We build service robots in small series and sell them through dealers, who place them in hotels, showrooms and trade fairs.
The dealers ask for a full-size walking humanoid robot that greets visitors, talks, gestures and hands things over.

1. Volume: 200 a year.
2. Standing height between 1,500 and 1,900 mm. Mass at most 80 kg with its battery.
3. It walks at 1 m/s on level indoor floors and passes a doorway 900 mm wide.
4. Each hand holds 2 kg in the palm with the arm stretched out level. Reach from shoulder to fingertips is at least 650 mm.
5. Both hands have five fingers that grip and gesture. The head turns and nods.
6. It sees people and the floor ahead, hears, speaks, and shows simple messages on its face.
7. It works from a 48 V battery for 2 hours at a mean draw of 330 W. Dealer staff change the battery with a hand tool.
8. It works between 0 and 40 °C.
9. An attendant can take the power off all four limbs from a distance. The robot can hang from a hoist while it is set up.
10. Dealers repair it with hand tools. Covers come off without taking limbs apart, and a joint's drive is exchanged as one unit.
11. We have a machine shop and fitters at benches, but no foundry and no press line. The tool store has room for 20 moulds.

# The design

**What the joints must carry**

Greeting, gripping and walking take 40 driven axes: two in the neck, seven in each arm, six in each hand and six in each leg. I plan for 69 kg, so 73 kg, or 716 N, with both hands loaded.

Standing on one leg is the worst steady case. The trunk with its load is about 41 kg, 119 mm to the side of the hip's axes. The other leg, about 16 kg, hangs 254 mm away. The hip holds 41 × 9.81 × 0.119 + 16 × 9.81 × 0.254 = 88 N m sideways. With the knee bent so that thigh and shin each lean 18°, the knee stands 350 × sin 18° = 108 mm ahead of the ankle and holds 716 × 0.108 = 77 N m. Weight on the front edge of the foot plate, 157 mm ahead of the ankle, asks 112 N m there.

**Hips that share the sideways load**

With an upright hip, one roll drive takes all 88 N m. Walking loads it half the time, so its heating equals a steady 88 × √0.5 = 62 N m. My 105 mm drive gives 50 N m steadily. The next size would do, but its motor weighs 0.98 kg against 0.56 kg.

I lean the roll and yaw axes by 45° instead. Each drive then takes 88 × 0.71 = 62 N m, equal to 44 N m steady when walking. They cross 130 mm from the pitch axis, which leaves room for the pitch drive.

The hip roll bracket is a critical frame part. The pitch drive's 270 N m peak bends its 100 × 8 mm plate: 270,000 / 1,067 mm³ = 253 MPa, about two thirds of the yield of 7075-T6 in a block 90 mm thick. Its inner corner is drawn sharp; it needs a radius and, if that is not enough, a thicker plate, sized for fatigue.

**The knee drive sits at the hip**

A drive at the knee is simpler, but its motor alone weighs 0.98 kg and would add 0.98 × 0.38² = 0.14 kg m² to every swing. I put it on the hip pitch axis, outboard of the pitch drive. A 40 mm crank and a rod turn a 40 mm lever on the shin.

The price is a lever arm of 40 × sin(20° + knee angle). The full 270 N m holds from 21° to 119°, with 10.3 kN in the rod. Beyond that the controller lowers the torque, to 107 N m at −5° and 141 N m at 140°, to spare the drive's output bearing. The rod's shank, 14.5 × 10 mm at its narrowest and 2.75 mm off the line of force, sees 71 MPa direct plus 81 MPa in bending. Its eyes, 2 × 4 × 10 mm beside the bush, see 129 MPa before the notch; they must be widened unless a fatigue sum clears them.

The ankle is a cross worked by two rods from drives in the shin. Together they give 120 N m in pitch.

**Two kinds of drive**

Legs take shocks and move fast. At 500°/s a 100:1 strain wave gear would spin its motor at 8,300 rpm; an 11:1 planetary stage needs 917 rpm and lets the ground push back. The stage lies inside the rotor, so the large drive is 65 mm long. Its motor's 26 N m peak gives 26 × 11 × 0.95 = 272 N m. The 12-tooth sun is only 6.1 mm across its roots and sees 595 MPa in torsion, so it is through-hardened tool steel.

Arms hold loads for long spells. An 11:1 stage would need 2.7 N m steadily from a 50 mm motor that gives 0.5. They get 100:1 strain wave gears with hollow shafts.

| Axis | Needs, N m | Steady / peak, N m |
|---|---|---|
| Shoulder | 2 kg at 0.64 m, arm of 6 kg at 0.27 m: 28 | 34 / 60 |
| Elbow, arm yaw | 2 kg at 0.37 m, forearm and hand: 12 | 16 / 30 |
| Forearm roll | at most the elbow's 12 | 16 / 20 |
| Wrist | 2 kg at 0.09 m, hand: 2.3 | 4 / 6 |
| Finger | 4.9 N at 89 mm: 0.44 | 0.5 / 0.8 |
| Neck | 2 kg head, 23° nod: 0.5 | 2 / 5 |
| Hip roll, yaw | 62 each on one leg | 50 / 150 and 100 |
| Hip pitch | both loaded arms forward: 57 | 83 / 270 |
| Knee | 77 on one leg | 83 / 270 |
| Ankle pitch | 112 at the toe | 40 / 120 |
| Ankle roll | 716 N at 44 mm: 32 | 20 / 60 |

A finger's servo pushes 110 N on a lever of 5.9 mm at either end of its travel, so there it peaks at 0.65 N m. The wrist's two actuators push 200 N each, on a lever of 11.5 mm at one end of its pitch, so there it peaks at 4.6 N m.

**Frames, covers and the 20 moulds**

With no foundry and 200 robots a year, frames are milled: 7075 in most limb parts and the pelvis, 6061 in the torso plates, feet and palms. Drive housings are turned. Steel goes where section is short: gears, cranks, crosses and pins.

Most large covers are moulded in PC-ABS, 2.5 mm thick with 1.5° of draft, and the visor in polycarbonate. The shin guard and the arm sleeves serve both sides, which keeps the count at 17 moulds. The other covers are sintered in PA12.

**Power, leads and senses**

Motor drivers in the torso would send three phase wires and a sensor lead through the hip for each of five motors. I put a driver on every leg and arm drive, so one four-wire chain of 48 V and CAN serves a limb. Arm leads run through the 9.4 mm bores of four of each arm's five drives and loop past the shoulder roll drive. Leg leads loop round the hips in clips.

The battery, two computers, motors, bearings, strain wave gears, hand and neck servos and wrist actuators are bought. So are three collar cameras, two depth cameras, a face display with microphones, and a speaker. The stop receiver's two contacts lie in series, and either cuts all four limb supplies.

**Building and repairing it**

Each drive is built and tested on the bench. The pelvis and keels come first, then the torso frame with its shoulder drives, then the hip roll drives. Electronics, legs, arms and head follow, then the outer leads and most covers. The program leaves out the six M4 screws that join each thigh's two halves; they must be added. To change a drive, the fitter removes the covers and the limb beyond it. The battery slides out behind a door with two M3 screws.

**Check against the brief**

1. Volume: not shown. No part needs a foundry or press line, but the shop's hours for 200 sets a year must be added up.
2. Height: met, 1,690 mm standing and 1,726 mm with straight legs. Mass: 69 kg, so met if the twelve brakes and the larger battery add less than 11 kg.
3. Doorway: met standing, about 670 mm with the arms 10° out; sway is to be tested. Walking at 1 m/s: to be tested. Steps of 0.5 m need the hip to average 84°/s, against 500.
4. Payload: met in the palm, with 28 of the shoulder's 34 N m. At the fingertips the wrist needs 4.7 N m, above its steady 4. Reach: met, 765 mm.
5. Fingers and head: met; all five fingers are driven, and the head turns 45° and nods 23° each way.
6. Senses: fitted; performance to be tested.
7. Running time: met only by a new, warm battery without the brakes, 691 Wh / 330 W = 2.1 h. Losing 5% to age or cold misses it, so a larger pack is needed. With the present pack, holding twelve brakes open may take only 691 / 2 − 330 = 15.5 W, which is still to be checked. Battery change: met.
8. Temperature: to be tested; two 60 mm fans cool the chest.
9. Remote stop: met. Hoist: met, two M8 points under caps, where the top plate's four M4 screws see 677 N / 35 mm² = 19 MPa; a spreader bar must keep the slings off the head.
10. Repair: partly missed. Leg and arm drives change as units, though a hip drive means taking off the leg. Hand servos are soldered or glued in, so the hand is changed whole. Forearm cuffs, shoulder rings, collar and shoes come off only with the forearm, arm, head or foot unbolted. These covers must be split in two, which costs no mould as they are sintered. Split cuffs also free the elbow caps' screws. The hand servos must be held by plugs, screws and removable pins, and room for that has to be worked out.
11. Tooling: met, 17 moulds.

What I don't accept:
- No joint has a brake. A stopped robot sinks, so the attendant needs the hoist or a clear floor. Visitors stand close, so each leg drive needs a brake that closes without power and can be freed by hand, and the remote stop must wait the half second that a step takes. Their mass, room and draw have to be worked out, and a stop in mid-step tested. With 5 kg of brakes and added battery the toe asks 120 N m, the ankle's peak; more needs stronger ankle drives.
- The ankle's M6 ball studs are its weakest part. At 60 N m per drive the rod pulls 1.5 kN, 7 mm out on a 6 mm neck: 495 MPa. Near 52° of pitch this rises to about 800 MPa, so the controller must cut torque there. If a stud breaks the robot falls, so it needs M8 studs: 495 × (6/8)³ = 209 MPa. Their fit and swing have to be checked.
- Standing still on one leg overloads the hip drives after a while. The controller must set the other foot down first; the time allowed is to be calculated.
- Only the knees have end stops; the controller limits the other axes, but not with the power off. They need stops too.

Trade-offs I accept:
- Each leg has a 10 A time-lag fuse. Bursts must stay under 30 A and 0.15 s, so peak torque and top speed never come together.
- Leg drives sense only the rotor's angle, so the robot must start from its parking pose.
- The drive caps have open socket windows, so I claim no dust rating.

The model that follows has none of these changes yet, and all of them, covers and hand servos included, hold up its release.

design.py (build123d, millimetres) builds the pieces and their assembly, and ends with product, the parts list, where each made piece names the folder of its shop programs. Its other words: bodies: what moves as one, the first standing still; joins: how the copies of a body hold; joints: a tree, each at 0 in the pose drawn; loops: pins that close a linkage; couples: gears, screws, belts and cables; order: each copy with the way it comes from, and how far; show: about six seconds of the product at work; yearly: how many are made in a year; spec: the ratings, loads, sizes and flows of such a product; drives: what moves each axis; tools: tool points with their payload; balances: it walks, flies, swims or balances; harnesses: wires and cables with their ends, holds and runs, cut to length; tolerances: datums, sizes and fits that matter, by piece. Part 1 of 4:

FILE: design.py
"""Full-size bipedal humanoid robot: 1,690 mm, 69 kg, 40 driven axes. It faces -y; +x is its left."""
import math
from collections import defaultdict
from contextlib import contextmanager
from functools import cache
from types import SimpleNamespace

from build123d import *


# ---------------------------------------------------------------- skeleton
ANKLE_Z, SHIN, THIGH, CROUCH = 70, 350, 380, 18
HIP_Z = ANKLE_Z + (SHIN + THIGH) * math.cos(math.radians(CROUCH))
LEG_X, HIP_X, HIP_DROP, HIP_TILT = 135, 119, 130, 45
HIP_FRAME = Pos(0, 0, HIP_Z) * Rot(-HIP_TILT, 0, 0) * Pos(0, 0, HIP_DROP)  # the roll axes lie along its y, the yaw axes along its z
SHOULDER_X, SHOULDER_Z = 198, 1324
UPPER_ARM, FOREARM = 270, 280
ARM_SEAM, FOREARM_SEAM = 160, 110
NECK_Z = 1505
LEFT, RIGHT = 1, -1
SIDES = {LEFT: "left", RIGHT: "right"}
# shoulder pitch, shoulder roll, arm yaw, elbow, forearm roll, wrist pitch, wrist yaw; then fingers, thumb swing, thumb bend
ARM_POSE = {LEFT: (-15, 25, -10, 40, 18, 11, 0), RIGHT: (42, 39, 4, 58, -19, -14, 0)}
HAND_POSE = {LEFT: (3, 58, 0), RIGHT: (12, 32, 0)}

# ---------------------------------------------------------------- skins: rows of z, x0, x1, y0, y1, fullness
WALL, SEAM = 2.5, 0.3
TORSO_ROWS = ((855, -112, 112, -101, 100, 3.2), (900, -122, 122, -110, 112, 3.2), (984, -130, 130, -119, 120, 3.3),
              (1030, -131, 131, -122, 122, 3.3), (1100, -130, 130, -124, 124, 3.3), (1190, -138, 138, -125, 127, 3.3),
              (1265, -149, 149, -122, 127, 3.4), (1330, -149, 149, -110, 120, 3.4), (1365, -148, 148, -94, 108, 3.4),
              (1383, -142, 142, -78, 98, 3.2), (1397, -120, 120, -64, 88, 2.8), (1412, -86, 86, -53, 74, 2.4),
              (1425, -54, 54, -47, 56, 2.1))
HEAD_ROWS = ((1450, -40, 40, -88, 15, 2.6), (1462, -57, 57, -97, 38, 2.7), (1490, -70, 70, -102, 68, 2.7),
             (1540, -80, 80, -106, 90, 2.7), (1600, -85, 85, -106, 98, 2.7), (1640, -82, 82, -99, 93, 2.6),
             (1668, -68, 68, -81, 77, 2.4), (1684, -42, 42, -50, 52, 2.2), (1690, -6, 6, 1, 15, 2))
UPPER_ARM_ROWS = ((-163, -42, 42, -44, 44, 2.1), (-110, -45, 45, -52, 52, 2.5), (-60, -47, 47, -62, 62, 2.9),
                  (-20, -48, 50, -67, 67, 3.1), (5, -47, 50, -67, 67, 3.1), (25, -41, 44, -64, 64, 3.1),
                  (40, -28, 31, -55, 55, 3.1), (48, -13, 15, -38, 38, 2.7), (50, -4, 5, -16, 16, 2.2))
ELBOW_ROWS = ((-311, -10, 42, -5, 5, 3), (-305, -22, 47, -22, 22, 4), (-291, -36, 50, -36, 36, 5), (-270, -41, 51, -41, 41, 5),
              (-235, -41, 51, -41, 41, 3.8), (-200, -41, 49, -42, 42, 2.8), (-158, -42, 42, -44, 44, 2.1))
CUFF_ROWS = ((-113, -41, 41, -42, 42, 2.1), (-70, -44, 42, -44, 44, 2.5), (-16, -48, 42, -45, 45, 3))
FOREARM_ROWS = ((-272, -32, 32, -36, 36, 3.4), (-200, -35, 35, -39, 39, 3), (-150, -38, 38, -41, 41, 2.5), (-108, -40, 40, -42, 42, 2.1))
PALM_ROWS = ((-122, -18, 15, -48, 48, 6), (-90, -20, 20, -47, 47, 5.5), (-58, -23, 23, -45, 45, 4.5), (-38, -23, 23, -40, 40, 4),
             (-20, -20, 20, -31, 31, 3.6))
THIGH_ROWS = ((-388, -41, 43, -56, 30, 5), (-335, -43, 50, -63, 32, 5), (-280, -44, 57, -67, 35, 4.4), (-195, -47, 65, -70, 56, 3.8),
              (-116, -52, 74, -75, 72, 4), (-60, -50, 79, -79, 78, 4.8), (0, -32, 80, -79, 79, 5), (30, -16, 79, -72, 72, 5),
              (55, 0, 76, -54, 54, 5), (70, 14, 71, -32, 32, 5), (77, 28, 60, -7, 7, 4))
SHIN_ROWS = ((-328, -29, 29, -34, 26, 3.4), (-280, -35, 35, -52, 38, 3.8), (-215, -41, 41, -64, 46, 4.6), (-130, -43, 43, -66, 46, 4.6),
             (-70, -45, 45, -60, 40, 3.6), (-38, -44, 44, -52, 34, 3.2), (-20, -31, 31, -43, 30, 3.2), (2, -19, 19, -32, 26, 3.2))
GROIN_ROWS = ((-142, -54, -20, -22, 22, 2.4), (-100, -72, -20, -52, 52, 2.6), (-45, -93, -20, -70, 70, 3.2), (0, -96, -20, -72, 72, 3.6),
              (24, -95, -20, -66, 66, 3.6))
SHOE_ROWS = ((4, -55, 55, -168, 72, 3.4), (22, -54, 54, -166, 71, 3.3), (34, -52, 52, -146, 69, 3), (46, -49, 49, -98, 66, 2.9),
             (60, -45, 45, -52, 62, 2.8))
HEAD_SEAM, SHIN_SEAM, DRAFT, SHUT_OFF_DRAFT = 8, 5, 1.5, 3.5
PARTINGS = {TORSO_ROWS: ("Y", 0), HEAD_ROWS: ("Y", HEAD_SEAM), UPPER_ARM_ROWS: ("Y", 0), ELBOW_ROWS: ("Y", 0), FOREARM_ROWS: ("X", 0),
            THIGH_ROWS: ("Y", 0), SHIN_ROWS: ("Y", SHIN_SEAM)}  # of the moulded skins
# Where each half of a pair of shells is gated: the flank and the height of its rim
GATES = {"chest": {-1: (1, 1260), 1: (-1, 1260)}, "abdomen": {-1: (-1, 1033), 1: (1, 1033)}, "head": {-1: (1, 1600), 1: (-1, 1600)},
         "thigh": {-1: (-1, -136), 1: (-1, -156)}, "upper arm": {-1: (-1, -72), 1: (-1, -92)}, "elbow": {-1: (-1, -176), 1: (-1, -196)},
         "forearm": {-1: (-1, -120), 1: (1, -120)}}
GATE_POCKET = (16, 0.6)  # length and depth


# ---------------------------------------------------------------- sketches and features
X, Y, Z = Vector(1, 0, 0), Vector(0, 1, 0), Vector(0, 0, 1)
WAYS = {"X": X, "Y": Y, "Z": Z}
PLANES = {"X": Plane.YZ, "Y": Plane.XZ, "Z": Plane.XY}  # a sketch across X is in (y, z), across Y in (x, z)
FAR = 2000
# Near the seam, edges that would run along the mould's pull lean back from their opening
# Each row: the halves, the axis it is seen along, the edge's level at the seam, the way into the shell, the depth, and from where to where
RELIEFS = {"chest": [((-1, 1), "X", 1099.5, 1, 22, -FAR, FAR), ((-1,), "Z", 81, 1, 12, 1405, FAR), ((-1,), "Z", -81, -1, 12, 1405, FAR)],
           "abdomen": [((-1, 1), "X", 1094.8, -1, 24, -FAR, FAR), ((-1,), "X", 988.5, 1, 24, -FAR, FAR), ((1,), "X", 987.8, 1, 24, -FAR, FAR)],
           "thigh": [((-1, 1), "X", -126.9, -1, 22, -FAR, -45), ((-1, 1), "Z", 43.6, 1, 9, 70, FAR)],
           "shin": [((-1,), "X", -321.5, 1, 12, -FAR, FAR)],
           "upper arm": [((-1, 1), "X", 24.3, -1, 14, 35, FAR), ((-1, 1), "X", -62.6, -1, 11, -FAR, -40)],
           "elbow": [((-1, 1), "Z", 35, 1, 7, -FAR, -305), ((-1, 1), "X", -213.1, 1, 7, -FAR, -35)]}
PITCH = {2: 0.4, 2.5: 0.45, 3: 0.5, 4: 0.7, 5: 0.8, 6: 1, 8: 1.25}
CLEAR = {2: 2.4, 2.5: 2.9, 3: 3.4, 4: 4.5, 5: 5.5, 6: 6.6, 8: 9}
HEAD = {2: 3.8, 2.5: 4.5, 3: 5.5, 4: 7, 5: 8.5, 6: 10, 8: 13}
KEY = {2: 1.5, 2.5: 2, 3: 2.5, 4: 3, 5: 4, 6: 5, 8: 6}
COUNTERBORE = {2: 4.4, 2.5: 5.2, 3: 6.5, 4: 8, 5: 9.5, 6: 11}


def polar(r, angle, about=(0, 0)):
    return about[0] + r * math.cos(math.radians(angle)), about[1] + r * math.sin(math.radians(angle))


def circle_of(d, count, start=None, about=(0, 0)):
    """A bolt circle; it straddles the x axis unless a start angle is given."""
    return [polar(d / 2, (180 / count if start is None else start) + 360 * k / count, about) for k in range(count)]


def both(points):
    """Points and their mirror images, in the order of a closed outline."""
    return [*points, *((-p[0], *p[1:]) for p in reversed(points) if p[0])]


def spot(axis, point, level):
    return PLANES[axis].from_local_coords(point[:2]) + WAYS[axis] * level


def outline(*corners):
    """A polygon; a third number rounds that corner."""
    with BuildSketch() as sketch:
        Polygon(*(c[:2] for c in corners), align=None)
        for radius in sorted({c[2] for c in corners if len(c) > 2}):
            places = [Vector(c[:2]) for c in corners if c[2:] == (radius,)]
            fillet([v for v in sketch.vertices() if any((Vector(v) - p).length < 1e-4 for p in places)], radius)
    face = sketch.sketch.face()
    return Sketch([face if face.normal_at().Z > 0 else -face])


def block(u0, u1, v0, v1, radius=0):
    return outline(*((u, v, radius) if radius else (u, v) for u, v in ((u0, v0), (u1, v0), (u1, v1), (u0, v1))))


def disc(d, *points):
    with BuildSketch() as sketch:
        with Locations(*(p[:2] for p in points or [(0, 0)])):
            Circle(d / 2)
    return sketch.sketch


def lever(a, ra, b, rb):
    """Two eyes and their common tangents."""
    way = math.degrees(math.atan2(b[1] - a[1], b[0] - a[0]))
    lean = math.degrees(math.acos((ra - rb) / math.dist(a, b)))
    with BuildSketch() as sketch:
        with BuildLine():
            ThreePointArc(polar(ra, way + lean, a), polar(ra, way + 180, a), polar(ra, way - lean, a))
            Line(polar(ra, way - lean, a), polar(rb, way - lean, b))
            ThreePointArc(polar(rb, way - lean, b), polar(rb, way, b), polar(rb, way + lean, b))
            Line(polar(rb, way + lean, b), polar(ra, way + lean, a))
        make_face()
    return sketch.sketch


def grown(shape, by):
    with BuildSketch() as sketch:
        add(shape)
        offset(amount=by)
    return sketch.sketch


def blended(shape, radius):
    """Rounds the inside corners, as a cutter leaves them."""
    return grown(grown(shape, radius), -radius)


def pad(sketch, axis, start, end, mode=Mode.ADD):
    """Extrudes a sketch along an axis, from one level to another."""
    faces = [Pos(WAYS[axis] * min(start, end)) * (PLANES[axis] * face) for face in sketch.faces()]
    return extrude(faces, abs(end - start), dir=WAYS[axis], mode=mode)


def cut(sketch, axis, start=-FAR, end=FAR):
    pad(sketch, axis, start, end, Mode.SUBTRACT)


def keep(sketch, axis, start=-FAR, end=FAR):
    pad(sketch, axis, start, end, Mode.INTERSECT)


def holes(d, points, axis, start=-FAR, end=FAR):
    cut(disc(d, *points), axis, start, end)


def turned(*profile, mode=Mode.ADD, at=Location()):
    """Revolves a profile of (diameter, z) about z."""
    section = Plane.XZ * outline(*((p[0] / 2, *p[1:]) for p in profile)).face()
    return revolve(at * section, Axis.Z.located(at), mode=mode)


def ring(bore, d, z0, z1):
    turned((bore, z0), (d, z0), (d, z1), (bore, z1))


def facing(point, way):
    return Plane(origin=point, z_dir=way).location


def tapped(m, points, axis, start, end, at=Location()):
    """Blind threads from start to end; the tap drill goes three pitches further."""
    core, depth = m - PITCH[m], abs(end - start)
    floor = depth + 3 * PITCH[m]
    tool = turned((0, 0), (m, 0), (m, depth), (core, depth), (core, floor), (0, floor + 0.182 * core), mode=Mode.PRIVATE)
    add([at * facing(spot(axis, p, start), WAYS[axis] * (end - start)) * tool for p in points], mode=Mode.SUBTRACT)


def counterbored(m, points, axis, under, seat, top):
    holes(CLEAR[m], points, axis, under, seat)
    holes(COUNTERBORE[m], points, axis, seat, top)


def mirrored(piece, about=Plane.YZ):
    with BuildPart() as part:
        add(piece.mirror(about))
    return part.part


# ---------------------------------------------------------------- lofted skins
def evened(rows, count):
    """Rows at even steps, on curves that pass through the given ones and never overshoot them."""
    steps = [math.hypot(b[0] - a[0], max(abs(v - u) for u, v in zip(a[1:5], b[1:5]))) for a, b in zip(rows, rows[1:])]
    rates = [[(v - u) / h for u, v in zip(a, b)] for a, b, h in zip(rows, rows[1:], steps)]
    slopes = [rates[0], *([2 * p * q / (p + q) if p * q > 0 else 0 for p, q in zip(a, b)] for a, b in zip(rates, rates[1:])), rates[-1]]
    out = []
    for i in range(count):
        s, k = i * sum(steps) / (count - 1), 0
        while k < len(steps) - 1 and s > steps[k]:
            s, k = s - steps[k], k + 1
        t, h = s / steps[k], steps[k]
        out.append([(1 + 2 * t) * (1 - t) ** 2 * a + t * (1 - t) ** 2 * h * p + t * t * (3 - 2 * t) * b + t * t * (t - 1) * h * q
                    for a, b, p, q in zip(rows[k], rows[k + 1], slopes[k], slopes[k + 1])])
    return out


def inset(rows, wall):
    """The rows moved inward, square to the skin."""
    out = []
    for k, row in enumerate(rows):
        a, b = rows[max(k - 1, 0)], rows[min(k + 1, len(rows) - 1)]
        flares = [sign * (b[i] - a[i]) / (b[0] - a[0]) for i, sign in zip((1, 2, 3, 4), (-1, 1, -1, 1))]
        lift = wall * max((m / math.hypot(1, m) for m in flares), key=abs) * min(1, abs(sum(flares)) / 4)
        out.append([row[0] + lift, *(v + sign * (m * lift - wall * math.hypot(1, m)) for v, m, sign in zip(row[1:5], flares, (-1, 1, -1, 1))), row[5]])
    return out


def hoop(z, x0, x1, y0, y1, fullness):
    """One section: 2 is an ellipse, 5 nearly square."""
    points = []
    for u, v in circle_of(2, 24, 90):
        reach = (abs(u) ** fullness + abs(v) ** fullness) ** (-1 / fullness)
        points.append(Vector((x0 + x1 + (x1 - x0) * u * reach) / 2, (y0 + y1 + (y1 - y0) * v * reach) / 2, z))
    return Face(Wire([Edge.make_spline(points, periodic=True, parameters=list(range(25)))]))


def drafted_hoop(axis, seam, z, x0, x1, y0, y1, fullness):
    """One section of a moulded skin: two arches that lean in from the parting."""
    if axis == "X":
        x0, x1, y0, y1 = y0, y1, x0, x1
    across, pull, lean, arches = WAYS["XY"[axis == "X"]], WAYS[axis], math.tan(math.radians(DRAFT)), []
    for wide, deep in ((x1 - x0) / 2, y1 - seam), ((x0 - x1) / 2, y0 - seam):
        points, taper = [], lean * deep
        for u, v in circle_of(2, 24, 0)[:13]:
            reach = (abs(u) ** fullness + abs(v) ** fullness) ** (-1 / fullness)
            points.append(across * ((x0 + x1) / 2 + (wide - taper * v * reach) * u * reach) + pull * (seam + deep * v * reach) + Z * z)
        ends = [(pull * deep * way - across * taper) * math.pi / 12 for way in (1, -1)]
        arches.append(Edge.make_spline(points, ends, parameters=list(range(13)), scale=False))
    return Face(Wire(arches))


@cache
def skin(rows, wall=0):
    """The solid inside a skin, or with a wall the room inside its shell."""
    with BuildPart() as part:
        loft([drafted_hoop(*PARTINGS[rows], *row) if rows in PARTINGS else hoop(*row) for row in inset(evened(rows, 2 * len(rows) + 2), wall)], clean=False)
    return part.part


POST_D, POST_FLOOR, RIB_DRAFT = 10, 2, 0.6


def hollow(rows, posts=(), wall=WALL):
    """Leaves a shell. Each post is (axis, point, level, sign): a screw boss that reaches in to the frame's face at that level."""
    with BuildPart() as room:
        add(skin(rows, wall))
        for axis, point, level, sign in posts:
            holes(POST_D, [point], axis, level, sign * FAR)
    add(room.part, mode=Mode.SUBTRACT)
    if posts:
        bore = turned((0, -1), (CLEAR[3], -1), (CLEAR[3], POST_FLOOR), (COUNTERBORE[3], POST_FLOOR), (COUNTERBORE[3], 90), (0, 90), mode=Mode.PRIVATE)
        add([facing(spot(axis, point, level), WAYS[axis] * sign) * bore for axis, point, level, sign in posts], mode=Mode.SUBTRACT)


def trim(sketch, side, depth, draft):
    """Keeps what lies within an outline on one side of the seam. The edge starts short by its draft, and reaches the outline at that depth."""
    extrude(Pos(Y * side * SEAM / 2 - draft) * (Plane.XZ * sketch.face()), 2 * depth, dir=(Y * side * depth + draft).normalized(), mode=Mode.INTERSECT)


def shell(rows, side, posts, floor=None):
    """Leaves a moulded half shell. Each screw gets a lug along the pull, which lies on the frame's face."""
    with BuildPart() as room:
        add(skin(rows, WALL))
        if floor:
            cut(floor, "X")
        for _, (y, z), level, sign in posts:
            tip = block(level + 0.15 * sign, level + (POST_FLOOR - 0.05) * sign, z - 6, z + 6).face()
            extrude(Pos(0, y - 5 * side) * (Plane.XZ * (tip if side < 0 else -tip)), 70, taper=-RIB_DRAFT, mode=Mode.SUBTRACT)
    add(room.part, mode=Mode.SUBTRACT)


def gate_pocket(pair, rows, side):
    """A shallow pocket in the rim takes what is left of the other half's gate, so that the seam closes."""
    (axis, seam), (flank, z), (length, depth) = PARTINGS[rows], GATES[pair][-side], GATE_POCKET
    floor = seam + side * (SEAM / 2 + depth)
    ramp = length / 2 - depth - SEAM / 2
    cut(outline((seam, z - length / 2), (floor, z - ramp), (floor, z + ramp), (seam, z + length / 2)), "XY"[axis == "X"], 0, flank * FAR)


def reliefs(pair, side, seam=0):
    """The wedges on the core that lean a half shell's edges, so that the steel shuts beside them at an angle."""
    wedges = []
    for halves, axis, level, way, depth, start, end in RELIEFS[pair]:
        lean, top = depth * math.tan(math.radians(SHUT_OFF_DRAFT)), seam + side * depth
        corners = (seam, level), (top, level - way * lean), (top, level - way * (lean + 5)), (seam, level - way * (2 * lean + 5))
        if side in halves:
            wedges.append(pad(outline(*(c if axis == "X" else c[::-1] for c in corners)), axis, start, end, Mode.PRIVATE))
    return wedges


def seam_window(low, low_r, high, high_r):
    """A window on the seam, round about two heights. Its top and bottom lean away from the seam, so that the mould shuts there at an angle."""
    flank, end = math.degrees(math.asin((low_r - high_r) / (high - low))), 90 - SHUT_OFF_DRAFT

    def corner(z, r, a, b):
        """Where the tangents at two angles meet."""
        return polar(r / math.cos(math.radians((b - a) / 2)), (a + b) / 2, (0, z))

    return outline(*both([(0, corner(low, low_r, end - 180, -end)[1]), (*corner(low, low_r, -end, flank), low_r),
                          (*corner(high, high_r, flank, end), high_r), (0, corner(high, high_r, end, 180 - end)[1])]))


def drilled(moulding, posts):
    """The screw holes of a moulded shell, and those for the driver in the wall over its lugs."""
    with BuildPart() as part:
        add(moulding)
        for axis, point, level, sign in posts:
            holes(CLEAR[3], [point], axis, level - sign, sign * FAR)
            holes(COUNTERBORE[3] - 0.5, [point], axis, level + (POST_FLOOR + 0.2) * sign, sign * FAR)
    return part.part


def half(sign, axis="Y", at=0):
    """Keeps what lies on one side of a seam."""
    keep(block(-FAR, FAR, -FAR, FAR), axis, at + sign * SEAM / 2, sign * FAR)


def tap_posts(posts):
    for axis, point, level, sign in posts:
        tapped(3, [point], axis, level, level - 7 * sign)


def spigot(size, axis, point, face, sign):
    """The pilot that centres a link in a drive's output."""
    pad(disc(size.pilot - SLIP, point), axis, face, face + sign * SPIGOT)


def bearing_rim(size, axis, face, sign):
    """The rim on a link that holds the inner ring of a leg drive's output bearing against the carrier's shoulder."""
    pad(disc(size.shoulder) - disc(size.bearing[0] + RIM_PLAY), axis, face, face + sign * LIP)


# ---------------------------------------------------------------- the register of pieces, copies, joints and steps
PIECES, SHAPES, PLACES, BODIES = {}, {}, defaultdict(list), defaultdict(list, torso=[])
JOINS, JOINTS, COUPLES, LOOPS, DRIVES, TOOLS, HARNESSES, STEPS = [], [], [], [], [], [], [], [[]]
AL7075, AL6061, AL5052 = "aluminium 7075-T6", "aluminium 6061-T6", "aluminium 5052-H32"
ALLOY_STEEL, CASE_STEEL, TOOL_STEEL, STAINLESS, PC_ABS = "alloy steel 42CrMo4", "case-hardening steel 16MnCr5", "tool steel O1", "stainless steel 304", "PC-ABS"
SILVER, GRAPHITE, GREY, BLACK, ANODISED = "#c3ccd4 paint", "#30363f paint", "#737c84 paint", "#0b0b0f paint", "#17181c anodised"


def made(name, shape, material, finish):
    SHAPES[name] = cache(shape)
    PIECES[name] = {"folder": name.lower().replace(" ", "_"), "material": material, "finish": finish}


def handed(name, shape, material, finish):
    made(f"Left {name}", shape, material, finish)
    made(f"Right {name}", lambda: mirrored(SHAPES[f"Left {name}"]()), material, finish)


def bought(name, shape, sold_as, **facts):
    if name not in PIECES:
        SHAPES[name] = cache(shape)
        PIECES[name] = {"bought": sold_as, **facts}
    return name


def copies(name):
    return [Part(SHAPES[name]().wrapped.Moved(place.wrapped)) for place in PLACES[name]]


def threads(m, points, axis, start, end):
    return [{"male": False, "d": m, "pitch": PITCH[m], "from": listed(spot(axis, p, start)), "to": listed(spot(axis, p, end))} for p in points]


def listed(vector):
    return [round(v, 5) for v in vector]


def join(how, first, *others):
    JOINS.extend([first, other, how] for other in others)


class Link:
    """A body and a frame on it. Limbs are laid out as left ones; on the right, places are mirrored."""

    def __init__(self, body, frame=Location(), side=LEFT, joint=None):
        self.body, self.frame, self.side, self.joint = body, frame, side, joint

    def __mul__(self, place):
        return Link(self.body, self.frame * place, self.side, self.joint)

    def point(self, *p):
        x, y, z = (self.frame * Pos(Vector(*p))).position
        return listed((self.side * x, y, z))

    def way(self, *v):
        x, y, z = (self.frame * Pos(Vector(*v).normalized())).position - self.frame.position
        return [round(v, 8) for v in (self.side * x, y, z)]

    def place(self, at=Location(), turn=False):
        """Where a copy stands. On the right it is taken as symmetric in its x, or with turn in its y."""
        plane = Plane(self.frame * at)
        if self.side == LEFT:
            return plane.location
        origin, x_dir, z_dir = (Vector(-v.X, v.Y, v.Z) for v in (plane.origin, plane.x_dir, plane.z_dir))
        return Plane(origin, x_dir if turn else -x_dir, z_dir).location

    def unit(self, at):
        """The frame of a unit that is the same on both sides."""
        return Link(self.body, self.place(at), LEFT, self.joint)

    def hinge(self, name, at, axis, angle=0, limits=None, kind="hinge"):
        JOINTS.append({"name": name, "type": kind, "on": self.body, "moves": f"{name} link", "at": self.point(at), "axis": self.way(axis * self.side)})
        if limits:  # kept by the controller, which also keeps the limbs clear of each other; only the knees have end stops
            JOINTS[-1]["range"] = [limit - angle for limit in limits]
        return Link(f"{name} link", self.frame * Pos(Vector(at)) * Location((0, 0, 0), tuple(axis), angle), self.side, name)

    def copy(self, name, at=Location(), turn=False):
        name = name if name in PIECES else f"{SIDES[self.side].capitalize()} {name}"
        PLACES[name].append(self.place(at, turn))
        BODIES[self.body].append(f"{name}-{len(PLACES[name])}")
        return BODIES[self.body][-1]

    def step(self, names, way, travel=150):
        if isinstance(way, list):
            STEPS[-1].append({"put": names, "path": [listed(Vector(self.way(move)) * Vector(move).length) for move in way]})
        else:
            STEPS[-1].append({"put": names, "from": self.way(way), "travel": travel} if STEPS[-1] else {"put": names})

    def put(self, name, at=Location(), way=Z, travel=150, turn=False):
        copy = self.copy(name, at, turn)
        self.step([copy], way, travel)
        return copy

    def screws(self, m, length, points, axis, level, sign=1, standard="ISO4762"):
        """Screws whose heads bear at that level and look along the axis, or with sign -1 against it."""
        way = WAYS[axis] * sign
        names = [self.copy(screw(standard, m, length), facing(spot(axis, p, level), way)) for p in points]
        self.step(names, way, length + 10)
        return names

    def cover(self, name, way, posts, standard=("ISO7380", 3, 8), at=Location(), turn=False):
        copy = self.put(name, at, way, turn=turn)
        for axis, sign in dict.fromkeys((post[0], post[3]) for post in posts):
            self.step([self.copy(screw(*standard), facing(spot(axis, point, level + sign * POST_FLOOR), WAYS[axis] * sign))
                       for along, point, level, side in posts if (along, side) == (axis, sign)], WAYS[axis] * sign, 60)
        return copy

    @contextmanager
    def aside(self, name, way, travel=150):
        """A group that is built on the bench and then comes in along way."""
        STEPS.append([])
        yield
        steps = STEPS.pop()
        STEPS[-1].append({"group": name, "steps": steps})
        self.step(["@" + name], way, travel)


# ---------------------------------------------------------------- standard parts
# Ball bearings, wave generators, bushes and pins have their nominal sizes; where they are pressed, the tolerances (k6, N7, m6) give the grip
BEARINGS = {683: (3, 7, 3), 684: (4, 9, 4), 685: (5, 11, 5), 6802: (15, 24, 5), 6303: (17, 47, 14)}


def make_screw(standard, m, length):
    head, high = (HEAD[m], m) if standard == "ISO4762" else (1.9 * m, (0.55 if standard == "ISO7380" else 0.83) * m)
    crown = {"ISO4762": ((head, 0.9 * high), (head - 0.17 * m, high)), "ISO7380": ((head, 0.15 * high), (0.91 * head, 0.4 * high), (0.82 * m, high)),
             "TAPPING": ((head, 0.58 * high), (0.66 * head, high))}[standard]
    tip, lead = (0.2 * m, 0.8 * m) if standard == "TAPPING" else (0.76 * m, 0.12 * m)
    with BuildPart() as part:
        turned((0, -length), (tip, -length), (m, lead - length), (m, 0), (head, 0), *crown, (0, high))
        cut(outline(*circle_of(1.155 * (KEY[m] if standard == "ISO4762" else 0.66 * m), 6)), "Z", 0.45 * high, high)
    return part.part


def screw(standard, m, length):
    size = f"{'' if standard == 'TAPPING' else 'M'}{m}x{length}"
    name = {"ISO4762": f"Cap screw {size} with thread lock", "ISO7380": f"Cover screw {size} with nylon patch", "TAPPING": f"Tapping screw {size}"}[standard]
    return bought(name, lambda: make_screw(standard, m, length), f"{standard} {size}")


def make_nut():
    with BuildPart() as part:
        pad(outline(*circle_of(6.35, 6)) - disc(3), "Z", 0, 2.4)
    return part.part


def make_clinch_nut():
    """Its shank points to +z, into the sheet."""
    with BuildPart() as part:
        turned((3, -1.6), (6.35, -1.6), (6.35, 0), (4.24, 0), (4.24, 1.4), (3, 1.4))
    return part.part


def make_sleeve(bore, d, length):
    with BuildPart() as part:
        ring(bore, d, 0, length)
    return part.part


def make_pin(d, length):
    with BuildPart() as part:
        Cylinder(d / 2, length, align=(Align.CENTER, Align.CENTER, Align.MIN))
        chamfer(part.edges().filter_by(GeomType.CIRCLE), d / 10)
    return part.part


def dowel(d, length):
    return bought(f"Pin {d}x{length}", lambda: make_pin(d, length), f"ISO2338 {d}x{length}")


def bush(bore, d, length):
    return bought(f"Plain bush {bore}x{d}x{length}", lambda: make_sleeve(bore + 0.06, d, length), f"PTFE-lined wrapped bush {bore}x{d}x{length}",
                  material="phosphor bronze", finish="bronze")


def ball_bearing(number, seat, shaft, at, way):
    """Its outer ring goes with the seat's body, its inner ring with the shaft's."""
    bore, d, width = BEARINGS[number]
    race = round(bore + 0.32 * (d - bore), 1)
    outer = bought(f"Bearing {number} outer ring", lambda: make_sleeve(race + 0.1, d, width), f"BEARING {number}")
    inner = bought(f"Bearing {number} inner ring", lambda: make_sleeve(bore, race, width), f"BEARING {number}")
    rings = [seat.copy(outer, at), Link(shaft.body, seat.frame, seat.side).copy(inner, at)]
    seat.step(rings, way)
    return rings


CLIP_BASE, CLIP_FOOT, LEG_LEAD_D, ARM_LEAD_D, HAND_LEAD_D = 10, 1.2, 5, 3.4, 2.6


def make_cable_clip(bore, saddle):
    """The leads run along x through the origin. Its pad may lie on a drum."""
    rise = bore / 2 + CLIP_FOOT
    with BuildPart() as part:
        pad(block(-CLIP_BASE / 2, CLIP_BASE / 2, -CLIP_BASE / 2, CLIP_BASE / 2, 1.5), "Z", -rise - bool(saddle), 1 - rise)
        pad(disc(bore + 1.6) - disc(bore), "X", -2, 2)
        if saddle:
            holes(saddle, [(0, -rise - saddle / 2)], "X")
    return part.part


def make_grommet(width):
    with BuildPart() as part:
        pad(block(-width / 2, width / 2, -2.5, 2.5) - disc(ARM_LEAD_D), "X", -2.5, 2.5)
    return part.part


def hold(link, host, name, centre, normal, along):
    copy = link.put(name, Plane(centre, along, normal).location, normal, 6)
    join("glue", on(link, host), copy)
    return {"by": copy, "at": link.point(centre), "along": link.way(along)}


def clip(link, host, face, normal, along, bore=LEG_LEAD_D, saddle=0):
    name = bought(f"{'Saddle' if saddle else 'Cable'} clip {bore} mm", lambda: make_cable_clip(bore, saddle), f"adhesive cable clip {bore} mm",
                  material="PA6", finish="black plastic")
    return hold(link, host, name, Vector(face) + normal * (bore / 2 + CLIP_FOOT), normal, along)


def grommet(link, host, floor, normal, along, width):
    """It grips a lead in a milled groove."""
    name = bought(f"Grommet {width} mm", lambda: make_grommet(width), f"slit square grommet {width} x 5", material="rubber", finish="black rubber")
    return hold(link, host, name, Vector(floor) + normal * 2.5, normal, along)


def line_port(link, host, d, length, at):
    """A sleeve keeps the leads off the metal of a bore."""
    name = bought(f"Sleeve grommet {d} mm", lambda: make_sleeve(d - 2, d - SLIP, length), f"sleeve grommet {d - 2}x{d}x{length}", material="rubber", finish="black rubber")
    join("glue", host, link.put(name, at))


def on(link, name):
    return next(copy for copy in BODIES[link.body] if name.lower() in copy.lower())


# ---------------------------------------------------------------- leg drives
# A planetary stage (11:1, at the ankles 10:1), 95% efficient, lies inside the rotor. The output face is z = 0 and the body lies above it; the sockets look along +y.
SUN, SHIFT, BACKLASH = 12, 0.3, 0.04
FACE, LIP, PRESS, SLIP, LEAD = 1, 2.5, 0.04, 0.04, 0.4
SPIGOT, RIM_PLAY = 2.5, 0.4
HUB_D, MAGNET_D, MAGNET_H = 15, 10, 2.5
CAP_D, CAP_H, CAP_FLANGE, CAP_SCREWS = 80, 11, 3, circle_of(75, 4)
BOARD_T, LEG_BOARD_D = 1.6, 65
LEG_BOARD_SCREWS = circle_of(57, 2, 0)
LEG_PHASES = ((-10, -24), (0, -24), (10, -24))
LEG_SOCKET_X = 9


def leg_size(name, d, module, planet, face, stack, gap, rotor, ring_d, bearing, pin, needle, nose, pilot, output, mount, grams, torque):
    """Sizes of one leg drive, and the levels that follow from them."""
    size = SimpleNamespace(**locals())
    size.ring, size.ratio = SUN + 2 * planet, 2 + 2 * planet // SUN
    size.bore, size.register, size.shoulder = d - 10, bearing[1] + 2, bearing[0] + 4
    size.flange = LIP + bearing[2]
    size.gears = size.flange + 1.5
    size.stator = size.flange + mount[0] + 1.5
    size.end = size.stator + stack + 6
    size.rear = size.end + 7
    size.pins = circle_of(module * (SUN + planet), 3, 0)
    size.output_holes, size.mount_holes = circle_of(output[2], output[1]), circle_of(mount[2], mount[1])
    size.shield_holes = circle_of(d - 5, 4)
    return size


LARGE = leg_size("Large", d=128, module=0.6, planet=54, face=24, stack=24, gap=94, rotor=84, ring_d=79, bearing=(80, 96, 8), pin=12, needle=(18, 16), nose=685,
                 pilot=18, output=(6, 8, 68), mount=(5, 8, 110), grams=(110, 760, 215), torque=(8, 26))
MEDIUM = leg_size("Medium", d=105, module=0.5, planet=54, face=20, stack=23, gap=78, rotor=70, ring_d=65, bearing=(60, 76, 8), pin=10, needle=(14, 15), nose=684,
                  pilot=16, output=(5, 8, 50), mount=(4, 8, 88), grams=(90, 420, 140), torque=(4.8, 14.5))
SMALL = leg_size("Small", d=80, module=0.4, planet=48, face=16, stack=18, gap=58, rotor=52, ring_d=47.5, bearing=(40, 51, 5), pin=6, needle=(10, 9), nose=683,
                 pilot=10, output=(4, 6, 32), mount=(3, 6, 63), grams=(25, 205, 60), torque=(2.2, 6.4))
LEG_SIZES = LARGE, MEDIUM, SMALL


def flanks(module, teeth, shift, backlash, root, tip):
    """For each tooth, three points up one involute flank and three down the other."""
    pitch, pressure = module * teeth / 2, math.radians(20)
    base = pitch * math.cos(pressure)
    half = (module * (math.pi / 2 + 2 * shift * math.tan(pressure)) - backlash) / (2 * pitch) + math.tan(pressure) - pressure
    radii = [pitch + module * (shift + h) for h in (-root, 0, tip)]
    rolls = [math.acos(min(1, base / r)) for r in radii]
    flank = [(r, math.degrees(half - math.tan(roll) + roll)) for r, roll in zip(radii, rolls)]
    return [[polar(r, 360 * k / teeth - a) for r, a in flank] + [polar(r, 360 * k / teeth + a) for r, a in reversed(flank)] for k in range(teeth)]


def gear(module, teeth, shift, backlash=BACKLASH):
    points = flanks(module, teeth, shift, backlash, 1.25, 1)
    edges = []
    for tooth, following in zip(points, points[1:] + points[:1]):
        edges += [Edge.make_three_point_arc(*tooth[:3]), Edge.make_line(tooth[2], tooth[3]),
                  Edge.make_three_point_arc(*tooth[3:]), Edge.make_line(tooth[5], following[0])]
    return Face(Wire(edges))


def ring_teeth(size):
    return [gap[i] for gap in flanks(size.module, size.ring, -SHIFT, -3 * BACKLASH, 0.9, 1.25) for i in (0, 2, 3, 5)]


def hub_spline(size):
    return [point for tooth in flanks(size.module, SUN, SHIFT, BACKLASH, 1.2, 1.05) for point in tooth]


def make_drive_housing(size):
    seat, end = size.bearing[1], size.end + 3
    with BuildPart() as part:
        turned((seat - 5, 0), (size.register - SLIP - 2 * LEAD, 0), (size.register - SLIP, LEAD), (size.register - SLIP, FACE), (size.d - 2, FACE),
               (size.d, FACE + 1), (size.d, end), (size.bore + 2 * LEAD, end), (size.bore, end - LEAD), (size.bore, size.flange),
               (seat + 2 * LEAD, size.flange), (seat, size.flange - LEAD), (seat, LIP), (seat - 5, LIP))
        holes(CLEAR[size.mount[0]], size.mount_holes, "Z", 0, size.flange)
        tapped(2.5, size.shield_holes, "Z", end, end - 7)
    return part.part


def make_ring_gear(size):
    d, back, top, relief = size.bore + PRESS, size.stator - 0.5, size.gears + size.face, size.bearing[1] - 5
    with BuildPart() as part:
        turned((relief, size.flange), (d - 2 * LEAD, size.flange), (d, size.flange + LEAD), (d, back), (size.ring_d, back, 0.8),
               (size.ring_d, top), (0, top), (0, size.gears), (relief, size.gears))
        cut(Face(Wire.make_polygon(ring_teeth(size))), "Z", 0, top + 1)
        holes(size.mount[0], size.mount_holes, "Z", 0, back)
    return part.part


def make_carrier(size):
    """Its bore lets the press's anvil bear on the nose bearing's inner ring while the sun goes in. The link's spigot then closes it."""
    d, top, (_, seat, width) = size.bearing[0], size.flange + 1, BEARINGS[size.nose]
    with BuildPart() as part:
        turned((seat - 2, SPIGOT + 0.5), (size.pilot, SPIGOT + 0.5), (size.pilot, LEAD), (size.pilot + 2 * LEAD, 0), (d - 2 * LEAD, 0), (d, LEAD),
               (d, size.flange), (size.shoulder, size.flange), (size.shoulder, top), (seat, top), (seat, top - width), (seat - 2, top - width))
        holes(size.pin, size.pins, "Z")
        holes(size.output[0], size.output_holes, "Z")
    return part.part


def make_planet(size):
    with BuildPart() as part:
        extrude(gear(size.module, size.planet, -SHIFT), size.face, dir=Z)
        holes(size.needle[0], [(0, 0)], "Z")
    return part.part


def make_planet_pin(size):
    d, head = size.pin + PRESS / 2, size.gears + size.face + 0.2
    with BuildPart() as part:
        turned((0, 0.5), (d - 2 * LEAD, 0.5), (d, 0.5 + 2 * LEAD), (d, head), (size.needle[0] + 2, head), (size.needle[0] + 2, head + 1.5), (0, head + 1.5))
    return part.part


# The spline is drawn line to line, and is a light press
def make_sun(size):
    """Hardened through, as its core carries the motor's torque. Its teeth run on into the rotor's hub as a spline."""
    (journal, _, width), start = BEARINGS[size.nose], size.flange + 1
    with BuildPart() as part:
        extrude(Pos(0, 0, start) * gear(size.module, SUN, SHIFT), size.end + 1.5 - start, dir=Z)
        turned((0, start - width), (journal - 0.6, start - width), (journal, start - width + 0.3), (journal, start), (0, start))
    return part.part


def make_rotor_bell(size):
    d, front, web, top = size.rotor - SLIP, size.stator + 3, size.end - 2.5, size.end + 4.5
    with BuildPart() as part:
        turned((size.rotor - 3.5, front), (d, front), (d, web - LEAD), (d - 2 * LEAD, web), (HUB_D + 2.5, web), (HUB_D + 2.5, size.end - 1),
               (HUB_D, size.end - 1), (HUB_D, top - LEAD), (HUB_D - 2 * LEAD, top), (MAGNET_D + 0.1, top), (MAGNET_D + 0.1, top - MAGNET_H),
               (0, top - MAGNET_H), (0, web - 5), (size.rotor - 3.5, web - 5))
        cut(Face(Wire.make_polygon(hub_spline(size))), "Z", 0, top)
    return part.part


def make_drive_shield(size):
    d, e, seat = size.bore - SLIP, size.end, BEARINGS[6802][1] + SLIP
    rim = ((size.d, e + 5), (size.d - 10.5, e + 5), (size.d - 10.5, size.rear)) if size.d > CAP_D else ((size.d, size.rear),)
    with BuildPart() as part:
        turned((seat + 2 * LEAD, e - 1), (32, e - 1), (32, e + 1.5), (d - 2 * LEAD, e + 1.5), (d, e + 1.5 + LEAD), (d, e + 3), (size.d, e + 3),
               *rim, (53, size.rear), (53, e + 5), (seat - 3, e + 5), (seat - 3, e + 4), (seat, e + 4), (seat, e - 1 + LEAD))
        cut(lever(LEG_PHASES[0], 2.5, LEG_PHASES[-1], 2.5), "Z")
        holes(2, LEG_BOARD_SCREWS, "Z")
        holes(CLEAR[2.5], size.shield_holes, "Z")
        if size.d > CAP_D:
            holes(2.5, CAP_SCREWS, "Z")
    return part.part


def make_leg_drive_cap():
    bore = LEG_BOARD_D + 1.5
    with BuildPart() as part:
        turned((bore, 0), (CAP_D, 0), (CAP_D, CAP_FLANGE), (bore + 3, CAP_FLANGE), (bore + 3, CAP_H - 1), (bore + 1, CAP_H), (0, CAP_H),
               (0, CAP_H - 1.5), (bore, CAP_H - 1.5))
        cut(block(-19, 19, 7, 50, 3.5), "Z", BOARD_T, CAP_H)
        holes(CLEAR[2.5], CAP_SCREWS, "Z")
    return part.part


def make_stator(d, gap, stack, overhang, phases, reach):
    """Laminations, potted windings, and a tab with three phase pins."""
    top = stack + 2 * overhang
    with BuildPart() as part:
        turned((gap + 2, 0), (d - 3, 0), (d - 3, overhang), (d - SLIP, overhang), (d - SLIP, top - overhang), (d - 3, top - overhang), (d - 3, top),
               (gap + 2, top), (gap + 2, top - overhang), (gap, top - overhang), (gap, overhang), (gap + 2, overhang))
        half = phases[-1][0] + 2
        pad(block(-half, half, -math.sqrt((d / 2 - 1.5) ** 2 - half ** 2), phases[0][1] + 2), "Z", top, top + 1)
        pad(disc(1.5, *phases), "Z", top, top + reach)
    return part.part


for size in LEG_SIZES:
    for kind, maker, material, finish in (("drive housing", make_drive_housing, AL7075, ANODISED), ("ring gear", make_ring_gear, ALLOY_STEEL, "steel"),
                                          ("carrier", make_carrier, ALLOY_STEEL, "blackened steel"), ("planet gear", make_planet, CASE_STEEL, "steel"),
                                          ("planet pin", make_planet_pin, "bearing steel 100Cr6", "steel"), ("sun gear", make_sun, TOOL_STEEL, "steel"),
                                          ("rotor bell", make_rotor_bell, AL7075, "aluminium"), ("drive shield", make_drive_shield, AL6061, ANODISED)):
        made(f"{size.name} {kind}", lambda maker=maker, size=size: maker(size), material, finish)
made("Leg drive cap", make_leg_drive_cap, AL6061, ANODISED)


def carrier_tolerances(size):
    """A thin crossed roller ring takes no real press; the link's rim holds it."""
    seat = [size.bearing[0] / 2, 0, LIP + size.bearing[2] / 2]
    return {"general": "ISO 2768-mK", "datums": [[0, size.pilot / 2 + 2, 0], seat],
            "features": [{"at": seat, "size": "h6"}, {"at": [size.shoulder / 2 - 1, 0, size.flange], "place": 0.02}]}


def leg_drive(size, fixed, moving, at, way, clocked=0):
    """Builds one drive on the bench and sets it in. fixed carries the housing at the place at; moving takes the carrier."""
    name, case = moving.joint, fixed.unit(at)
    seen = Plane(case.frame.inverse() * moving.place(Location(Plane((0, 0, 0), Plane(at).x_dir, Plane(at).z_dir)))).x_dir
    angle = math.degrees(math.atan2(seen.Y, seen.X)) + clocked * fixed.side
    axis = next(Vector(j["axis"]) for j in JOINTS if j["name"] == name)
    spin = Z * round(axis.dot(Vector(case.way(Z))))
    output = Link(moving.body, case.frame * Rot(0, 0, angle))
    rotor = case.hinge(f"{name} rotor", (0, 0, size.end + 1.5), spin) * Pos(0, 0, -size.end - 1.5) * Rot(0, 0, size.ratio * angle + 180 / SUN)
    (bore, seat, width), (cup, span) = size.bearing, size.needle
    rollers = f"sealed full-complement crossed roller bearing {bore}x{seat}x{width}"
    motor = f"frameless torque motor {size.bore}x{size.stack} 48 V, {size.torque[0]} N m rated, {size.torque[1]} N m peak"
    steel = {"material": "steel", "finish": "steel"}
    outer = bought(f"{size.name} output bearing outer ring", lambda: make_sleeve((bore + seat) / 2 + 0.1, seat, width), rollers, grams=size.grams[0] / 2, **steel)
    inner = bought(f"{size.name} output bearing inner ring", lambda: make_sleeve(bore, (bore + seat) / 2, width), rollers, grams=size.grams[0] / 2, **steel)
    needles = bought(f"{size.name} needle bearing", lambda: make_sleeve(size.pin + 0.06, cup + 0.03, span),
                     f"drawn cup needle roller bearing HK{size.pin:02}{span:02} {size.pin}x{cup}x{span}", **steel)
    stator = bought(f"{size.name} motor stator", lambda: make_stator(size.bore, size.gap, size.stack, 3, LEG_PHASES, 9.5), motor,
                    grams=size.grams[1], material="steel", finish="copper")
    magnets = bought(f"{size.name} motor rotor", lambda: make_sleeve(size.rotor, size.gap - 1, size.stack), motor, grams=size.grams[2], **steel)
    target = bought("Encoder magnet", lambda: make_sleeve(0, MAGNET_D, MAGNET_H), f"MAGNET {MAGNET_D}x{MAGNET_H}")
    with fixed.aside(f"{name} drive", way):
        housing = case.put(f"{size.name} drive housing")
        with case.aside(f"{name} carrier", Z):
            carrier = output.put(f"{size.name} carrier")
            races = [case.copy(outer, Pos(0, 0, LIP)), output.copy(inner, Pos(0, 0, LIP))]
            case.step(races, -Z)
            nose = ball_bearing(size.nose, output, rotor, Pos(0, 0, size.flange + 1 - BEARINGS[size.nose][2]), Z)
        ring_gear = case.put(f"{size.name} ring gear")
        planets = [output.hinge(f"{name} planet {k + 1}", (*p, size.gears + size.face / 2), spin) * Pos(0, 0, -size.face / 2)
                   * Rot(0, 0, -angle * size.ring / size.planet) for k, p in enumerate(size.pins)]
        wheels = [planet.copy(f"{size.name} planet gear") for planet in planets]
        cages = [planet.copy(needles, Pos(0, 0, (size.face - span) / 2)) for planet in planets]
        pins = [output.copy(f"{size.name} planet pin", Pos(*p)) for p in size.pins]
        for names in wheels, cages, pins:
            case.step(names, Z)
        with case.aside(f"{name} rotor set", Z):
            bell = rotor.put(f"{size.name} rotor bell")
            sun = rotor.put(f"{size.name} sun gear", way=-Z)
            poles = rotor.put(magnets, Pos(0, 0, size.stator + 3))
            tail = ball_bearing(6802, case, rotor, Pos(0, 0, size.end - 1), Z)
            magnet = rotor.put(target, Pos(0, 0, size.end + 4.5 - MAGNET_H))
        winding = case.put(stator, Pos(0, 0, size.stator))
        shield = case.put(f"{size.name} drive shield")
        if size.d > CAP_D:
            case.screws(2.5, 8, size.shield_holes, "Z", size.end + 5)
        board = case.put("Leg driver board", Pos(0, 0, size.rear))
        case.screws(2, 6, LEG_BOARD_SCREWS, "Z", size.rear + BOARD_T)
        cap = case.put("Leg drive cap", Pos(0, 0, size.rear))
        case.screws(2.5, 8 if size.d > CAP_D else 12, CAP_SCREWS, "Z", size.rear + CAP_FLANGE)
    join("press", housing, races[0], ring_gear)
    join("press", carrier, races[1], nose[0], *pins)
    join("press", bell, sun, tail[1])
    join("press", sun, nose[1])
    join("glue", shield, tail[0])
    join("glue", bell, poles, magnet)
    join("glue", housing, winding)
    join("solder", board, winding)
    for planet, wheel, cage in zip(planets, wheels, cages):
        join("press", wheel, cage)
        COUPLES.append({"follows": planet.joint, "drive": name, "ratio": -size.ring / size.planet, "between": [wheel, ring_gear]})
    COUPLES.append({"follows": rotor.joint, "drive": planets[0].joint, "ratio": -size.ratio * size.planet / size.ring, "between": [sun, wheels[0]]})
    return SimpleNamespace(motor=[winding, poles], board=board, cap=cap, housing=housing, link=fixed * at, group=f"@{name} drive", rear=size.rear)


# ---------------------------------------------------------------- arm drives
# A hollow motor module stands behind a 100:1 strain wave gear with its own crossed roller bearing. The leads pass through a tube in the output,
# which also brings the output's angle back to the board. The joints are rated with 70% efficiency.
ARM_RATIO, ARM_D, ARM_BORE, ARM_GAP, ARM_SHIELD, ARM_CAP = 100, 62, 50, 31, 8, 8
ARM_TIES, ARM_REAR_HOLES = circle_of(55, 4, 0), circle_of(56, 4)
ARM_BOARD_D, ARM_BOARD_SCREWS = 50, circle_of(44, 2, 0)
ARM_PHASES = ((-4, -20), (0, -20), (4, -20))
ARM_SOCKET = (7.5, 14.5)
TUBE_D, TUBE_BORE, ARM_PILOT, WAVE = 11, 9.4, 16, 9


def arm_size(name, d, length, flange, output, mount, number, stack, ties, torque, grams):
    size = SimpleNamespace(**locals())
    size.housing = stack + 15
    size.register, size.rear, size.pilot = mount - 9, length + size.housing + ARM_SHIELD + ARM_CAP, ARM_PILOT
    size.output_holes, size.mount_holes = circle_of(output, 6, 0), circle_of(mount, 6, 0)
    return size


SHOULDER = arm_size("Shoulder", d=70, length=30, flange=46, output=36, mount=63, number=20, stack=14, ties=45, torque=(0.5, 1.75), grams=(330, 240, 50, 95, 47))
ELBOW = arm_size("Arm", d=62, length=26, flange=40, output=30, mount=56, number=17, stack=10, ties=40, torque=(0.3, 0.95), grams=(240, 165, 35, 72, 34))


def make_wave_gear_case(size):
    with BuildPart() as part:
        turned((size.flange + 0.1, 0), (size.register - SLIP, 0), (size.register - SLIP, FACE), (size.d, FACE), (size.d, size.length),
               (47, size.length), (47, 12), (size.flange + 0.1, 12), (size.flange + 0.1, 9.05), (size.flange + 6.1, 9.05), (size.flange + 6.1, 2.95),
               (size.flange + 0.1, 2.95))
        holes(3, size.mount_holes, "Z", FACE, FACE + 8)
        holes(2.5, ARM_TIES, "Z", size.length, size.length - 9)
    return part.part


def make_flexspline(size):
    """Output flange, the inner race of the crossed roller bearing, and the toothed cup."""
    with BuildPart() as part:
        turned((ARM_PILOT, 0), (size.flange, 0), (size.flange, 3), (size.flange + 6, 3), (size.flange + 6, 9), (size.flange, 9), (size.flange, 13),
               (46, 13), (46, size.length - 2), (44, size.length - 2), (44, size.length - WAVE - 2), (TUBE_D, size.length - WAVE - 2),
               (TUBE_D, size.length - 21), (TUBE_BORE, size.length - 21), (TUBE_BORE, SPIGOT + 1.5), (TUBE_BORE + 2, SPIGOT + 0.5), (ARM_PILOT, SPIGOT + 0.5))
        holes(4, size.output_holes, "Z", 0, 8)
    return part.part


def make_wave_generator():
    with BuildPart() as part:
        ring(0, 43.8, -WAVE, -2.5)
        cut(disc(HUB_D) & block(-7, 7, -9, 9), "Z")
    return part.part


def make_arm_motor_housing(size):
    seat = BEARINGS[6802][1] + SLIP
    with BuildPart() as part:
        turned((seat - 3, -1.5), (47 - SLIP - 2 * LEAD, -1.5), (47 - SLIP, LEAD - 1.5), (47 - SLIP, 0), (ARM_D, 0), (ARM_D, size.housing),
               (ARM_BORE + 2 * LEAD, size.housing), (ARM_BORE, size.housing - LEAD), (ARM_BORE, 6), (seat + 2 * LEAD, 6), (seat, 6 - LEAD), (seat, 1), (seat - 3, 1))
        holes(CLEAR[2.5], ARM_TIES, "Z")
    return part.part


def make_arm_motor_shaft(size):
    """Two flats drive the wave generator."""
    end = size.housing + 6
    with BuildPart() as part:
        turned((12, -WAVE), (HUB_D - 2 * LEAD, -WAVE), (HUB_D, LEAD - WAVE), (HUB_D, 6), (17.5 - SLIP, 6), (17.5 - SLIP, size.housing - 1.5),
               (HUB_D, size.housing - 1.5), (HUB_D, end - LEAD), (HUB_D - 2 * LEAD, end), (12, end))
        for x in (-1, 1):
            cut(block(7 * x, 9 * x, -9, 9), "Z", -WAVE, -2.5)
    return part.part


def make_arm_motor_shield():
    seat, d = BEARINGS[6802][1] + SLIP, ARM_BORE - SLIP
    with BuildPart() as part:
        turned((seat + 2 * LEAD, -1.5), (d - 2 * LEAD, -1.5), (d, LEAD - 1.5), (d, 0), (ARM_D, 0), (ARM_D, ARM_SHIELD), (40, ARM_SHIELD), (40, 4.5),
               (seat - 2.5, 4.5), (seat - 2.5, 3.6), (seat, 3.6), (seat, LEAD - 1.5))
        holes(CLEAR[2.5], ARM_TIES, "Z")
        holes(3, ARM_REAR_HOLES, "Z")
        holes(2, ARM_BOARD_SCREWS, "Z")
        cut(lever(ARM_PHASES[0], 2.2, ARM_PHASES[-1], 2.2), "Z")
    return part.part


def make_arm_drive_cap():
    with BuildPart() as part:
        turned((ARM_BOARD_D + 0.6, 0), (ARM_D, 0), (ARM_D, ARM_CAP), (TUBE_D + 2, ARM_CAP), (TUBE_D + 2, ARM_CAP - 1.5), (ARM_BOARD_D + 0.6, ARM_CAP - 1.5))
        holes(COUNTERBORE[2.5], ARM_TIES, "Z")
        holes(CLEAR[3], ARM_REAR_HOLES, "Z")
        cut(block(-15, 15, 9.5, 19.5, 2.2), "Z")
    return part.part


def make_cable_tube(size):
    end = size.rear - size.length - 3
    with BuildPart() as part:
        turned((TUBE_BORE, -21), (TUBE_D - 0.6, -21), (TUBE_D + PRESS, -20.5), (TUBE_D + PRESS, end), (TUBE_BORE, end))
    return part.part

for size in SHOULDER, ELBOW:
    for kind, maker, material, finish in (("motor housing", make_arm_motor_housing, AL6061, ANODISED), ("motor shaft", make_arm_motor_shaft, ALLOY_STEEL, "steel"),
                                          ("cable tube", make_cable_tube, AL6061, "aluminium")):
        made(f"{size.name} {kind}", lambda maker=maker, size=size: maker(size), material, finish)
made("Arm motor shield", make_arm_motor_shield, AL6061, ANODISED)
made("Arm drive cap", make_arm_drive_cap, AL6061, ANODISED)


def arm_drive(size, fixed, moving, at, way, rating, outside=True, hung=False):
    """Builds one drive on the bench and sets it in. With outside its case is on the link nearer the torso. A hung drive is bolted through its cap."""
    name, case = (moving if outside else fixed).joint, fixed.unit(at)
    seen = Plane(case.frame.inverse() * moving.place(Location(Plane((0, 0, 0), Plane(at).x_dir, Plane(at).z_dir)))).x_dir
    axis = next(Vector(j["axis"]) for j in JOINTS if j["name"] == name)
    output = Link(moving.body, case.frame * Rot(0, 0, math.degrees(math.atan2(seen.Y, seen.X))))
    module = case * Pos(0, 0, size.length)
    rotor = module.hinge(f"{name} rotor", (0, 0, 14), Z * round(axis.dot(Vector(case.way(Z))))) * Pos(0, 0, -14)
    reducer = f"strain wave reducer size {size.number}, ratio {ARM_RATIO}, sealed, with crossed roller output bearing"
    motor = f"frameless torque motor {ARM_BORE}x{size.stack} 48 V, {size.torque[0]} N m rated, {size.torque[1]} N m peak"
    steel = {"material": "steel", "finish": "blackened steel"}
    spline = bought(f"{size.name} reducer case", lambda: make_wave_gear_case(size), reducer, grams=size.grams[0], **steel,
                    threads=threads(3, size.mount_holes, "Z", FACE, FACE + 8) + threads(2.5, ARM_TIES, "Z", size.length, size.length - 9))
    cup = bought(f"{size.name} flexspline", lambda: make_flexspline(size), reducer, grams=size.grams[1], **steel,
                 threads=threads(4, size.output_holes, "Z", 0, 8))
    cam = bought(f"{size.name} wave generator", make_wave_generator, reducer, grams=size.grams[2], **steel)
    stator = bought(f"{size.name} motor stator", lambda: make_stator(ARM_BORE, ARM_GAP, size.stack, 2.5, ARM_PHASES, 13.5), motor,
                    grams=size.grams[3], material="steel", finish="copper")
    magnets = bought(f"{size.name} motor rotor", lambda: make_sleeve(17.5, ARM_GAP - 1, size.stack), motor, grams=size.grams[4], **steel)
    target = bought("Encoder ring", lambda: make_sleeve(HUB_D + SLIP, 20, 1.5), "magnetic encoder ring 15x20x1.5", grams=1.5, **steel)
    marker = bought("Output encoder ring", lambda: make_sleeve(TUBE_D + PRESS + SLIP, 16, 1.5), "magnetic encoder ring 11x16x1.5", grams=1.2, **steel)
    with fixed.aside(f"{name} drive", way):
        gearing = [case.copy(spline), output.copy(cup)]
        case.step(gearing, Z)
        tube = output.put(f"{size.name} cable tube", Pos(0, 0, size.length))
        with case.aside(f"{name} motor", Z):  # the wave generator is pressed on with the shaft's tail on the anvil, and then slid into the greased flexspline
            housing = module.put(f"{size.name} motor housing")
            winding = module.put(stator, Pos(0, 0, 7))
            with case.aside(f"{name} rotor set", Z):
                shaft = rotor.put(f"{size.name} motor shaft")
                poles = rotor.put(magnets, Pos(0, 0, 9.5))
                nose = ball_bearing(6802, module, rotor, Pos(0, 0, 1), -Z)
                tail = ball_bearing(6802, module, rotor, Pos(0, 0, size.housing - 1.5), Z)
                magnet = rotor.put(target, Pos(0, 0, size.housing + 4))
            generator = rotor.put(cam, way=-Z)
        shield = module.put("Arm motor shield", Pos(0, 0, size.housing))
        rear = module * Pos(0, 0, size.housing + ARM_SHIELD)
        rear.screws(2.5, size.ties, ARM_TIES, "Z", 0)
        board = rear.put("Arm driver board")
        rear.screws(2, 6, ARM_BOARD_SCREWS, "Z", BOARD_T)
        join("glue", tube, output.put(marker, Pos(0, 0, size.rear - 4.6)))
        cap = rear.put("Arm drive cap")
        if not hung:
            rear.screws(3, 12, ARM_REAR_HOLES[::2], "Z", ARM_CAP, standard="ISO7380")
    join("press", gearing[1], tube)
    join("press", shaft, nose[1], tail[1], generator)
    join("glue", shield, tail[0])
    join("glue", shaft, poles, magnet)
    join("glue", housing, winding, nose[0])
    join("solder", board, winding)
    COUPLES.append({"follows": rotor.joint, "drive": name, "ratio": -ARM_RATIO if outside else ARM_RATIO, "between": [generator, gearing[1]], "unit": True})
    DRIVES.append({"joint": name, "by": [winding, poles], "rated": rating[0], "peak": rating[1], "speed": 180})
    return SimpleNamespace(board=board, cap=cap, link=fixed * at, group=f"@{name} drive", rear=size.rear)


# ---------------------------------------------------------------- driver boards
def make_leg_driver_board():
    with BuildPart() as part:
        pad(disc(LEG_BOARD_D), "Z", 0, BOARD_T)
        holes(2.2, LEG_BOARD_SCREWS, "Z")
        holes(1.7, LEG_PHASES, "Z")
    return part.part


def make_arm_driver_board():
    with BuildPart() as part:
        ring(TUBE_D + 1.5, ARM_BOARD_D, 0, BOARD_T)
        holes(2.2, ARM_BOARD_SCREWS, "Z")
        holes(1.7, ARM_PHASES, "Z")
    return part.part


made("Leg driver board", make_leg_driver_board, "FR4", "black")
made("Arm driver board", make_arm_driver_board, "FR4", "black")


# ---------------------------------------------------------------- hips
# The roll bracket's origin is where the roll and yaw axes cross; the yaw bracket's where the yaw and pitch axes cross.
# Roll and yaw both lean by HIP_TILT, so the two drives share the work of swinging the leg out and of turning it.
ROLL_FACE, YAW_FACE, PITCH_FACE = -73, -32, -3
ROLL_PLATE, BRACKET_T = (-53.5, -62.5), 8
YAW_NECK, YAW_RIB, YAW_RIB_FOOT, YAW_RIB_BLEND = 33, 17, 63.5, 8.5


def make_hip_roll_bracket():
    (inner, outer), top = ROLL_PLATE, YAW_FACE + FACE
    with BuildPart() as part:
        pad((disc(100) & block(-50, 50, 0, 50)) + block(-50, 50, top - BRACKET_T, 0), "Y", inner, outer)
        pad(blended(disc(MEDIUM.d) + block(-50, 50, outer, 0), 12), "Z", top - BRACKET_T, top)
        pad(disc(MEDIUM.shoulder), "Y", outer, ROLL_FACE)
        spigot(MEDIUM, "Y", (0, 0), ROLL_FACE, -1)
        bearing_rim(MEDIUM, "Y", ROLL_FACE, -1)
        counterbored(5, MEDIUM.output_holes, "Y", ROLL_FACE, ROLL_FACE + 10, inner)
        holes(MEDIUM.register, [(0, 0)], "Z")
        holes(CLEAR[4], MEDIUM.mount_holes, "Z")
    return part.part


def make_hip_yaw_bracket():
    """Its rib blends into the plate, and is waisted for the screws' heads."""
    face, inner, under = HIP_DROP + YAW_FACE, PITCH_FACE - FACE, YAW_RIB_FOOT + YAW_RIB_BLEND
    with BuildPart() as part:
        pad(outline(*both([(18, 60), (18, face - 22.5), (13, face - 22.5, 4.5), (13, face - 13, 4.5), (18, face - 13), (18, face - 12)])), "X", -YAW_RIB, YAW_RIB)
        keep(outline(*both([(BRACKET_T / 2, 60), (BRACKET_T / 2, under, YAW_RIB_BLEND), (YAW_RIB, under), (YAW_RIB, face)])), "Y")
        pad(disc(LARGE.d) + outline(*both([(50, 40), (YAW_NECK, 64, 20), (YAW_NECK, face - 13)])), "X", inner, inner + BRACKET_T)
        pad(disc(2 * YAW_NECK + 2) & block(-40, 40, -YAW_NECK, YAW_NECK), "Z", face - 13, face)
        spigot(MEDIUM, "Z", (0, 0), face, 1)
        bearing_rim(MEDIUM, "Z", face, 1)
        holes(CLEAR[5], MEDIUM.output_holes, "Z", face - 13, face)
        holes(LARGE.register, [(0, 0)], "X")
        counterbored(5, LARGE.mount_holes, "X", inner, inner + 2.8, inner + BRACKET_T)
    return part.part


# ---------------------------------------------------------------- thigh and knee
# Two milled halves form a box round the knee rod, which is the long side of a parallelogram
HUB_FACE, KNEE_FACE, THIGH_SPLIT, THIGH_SIDE = HIP_X + PITCH_FACE - LEG_X, 16, 6, 24
CHEEK, CHEEK_R, BOX_END = (18, 36), 30, -318
CRANK, CRANK_LEAN, ROD_T, ROD_PIN, ROD_EYE, LEVER_EYE = 40, 20, 10, 16, 13, 12
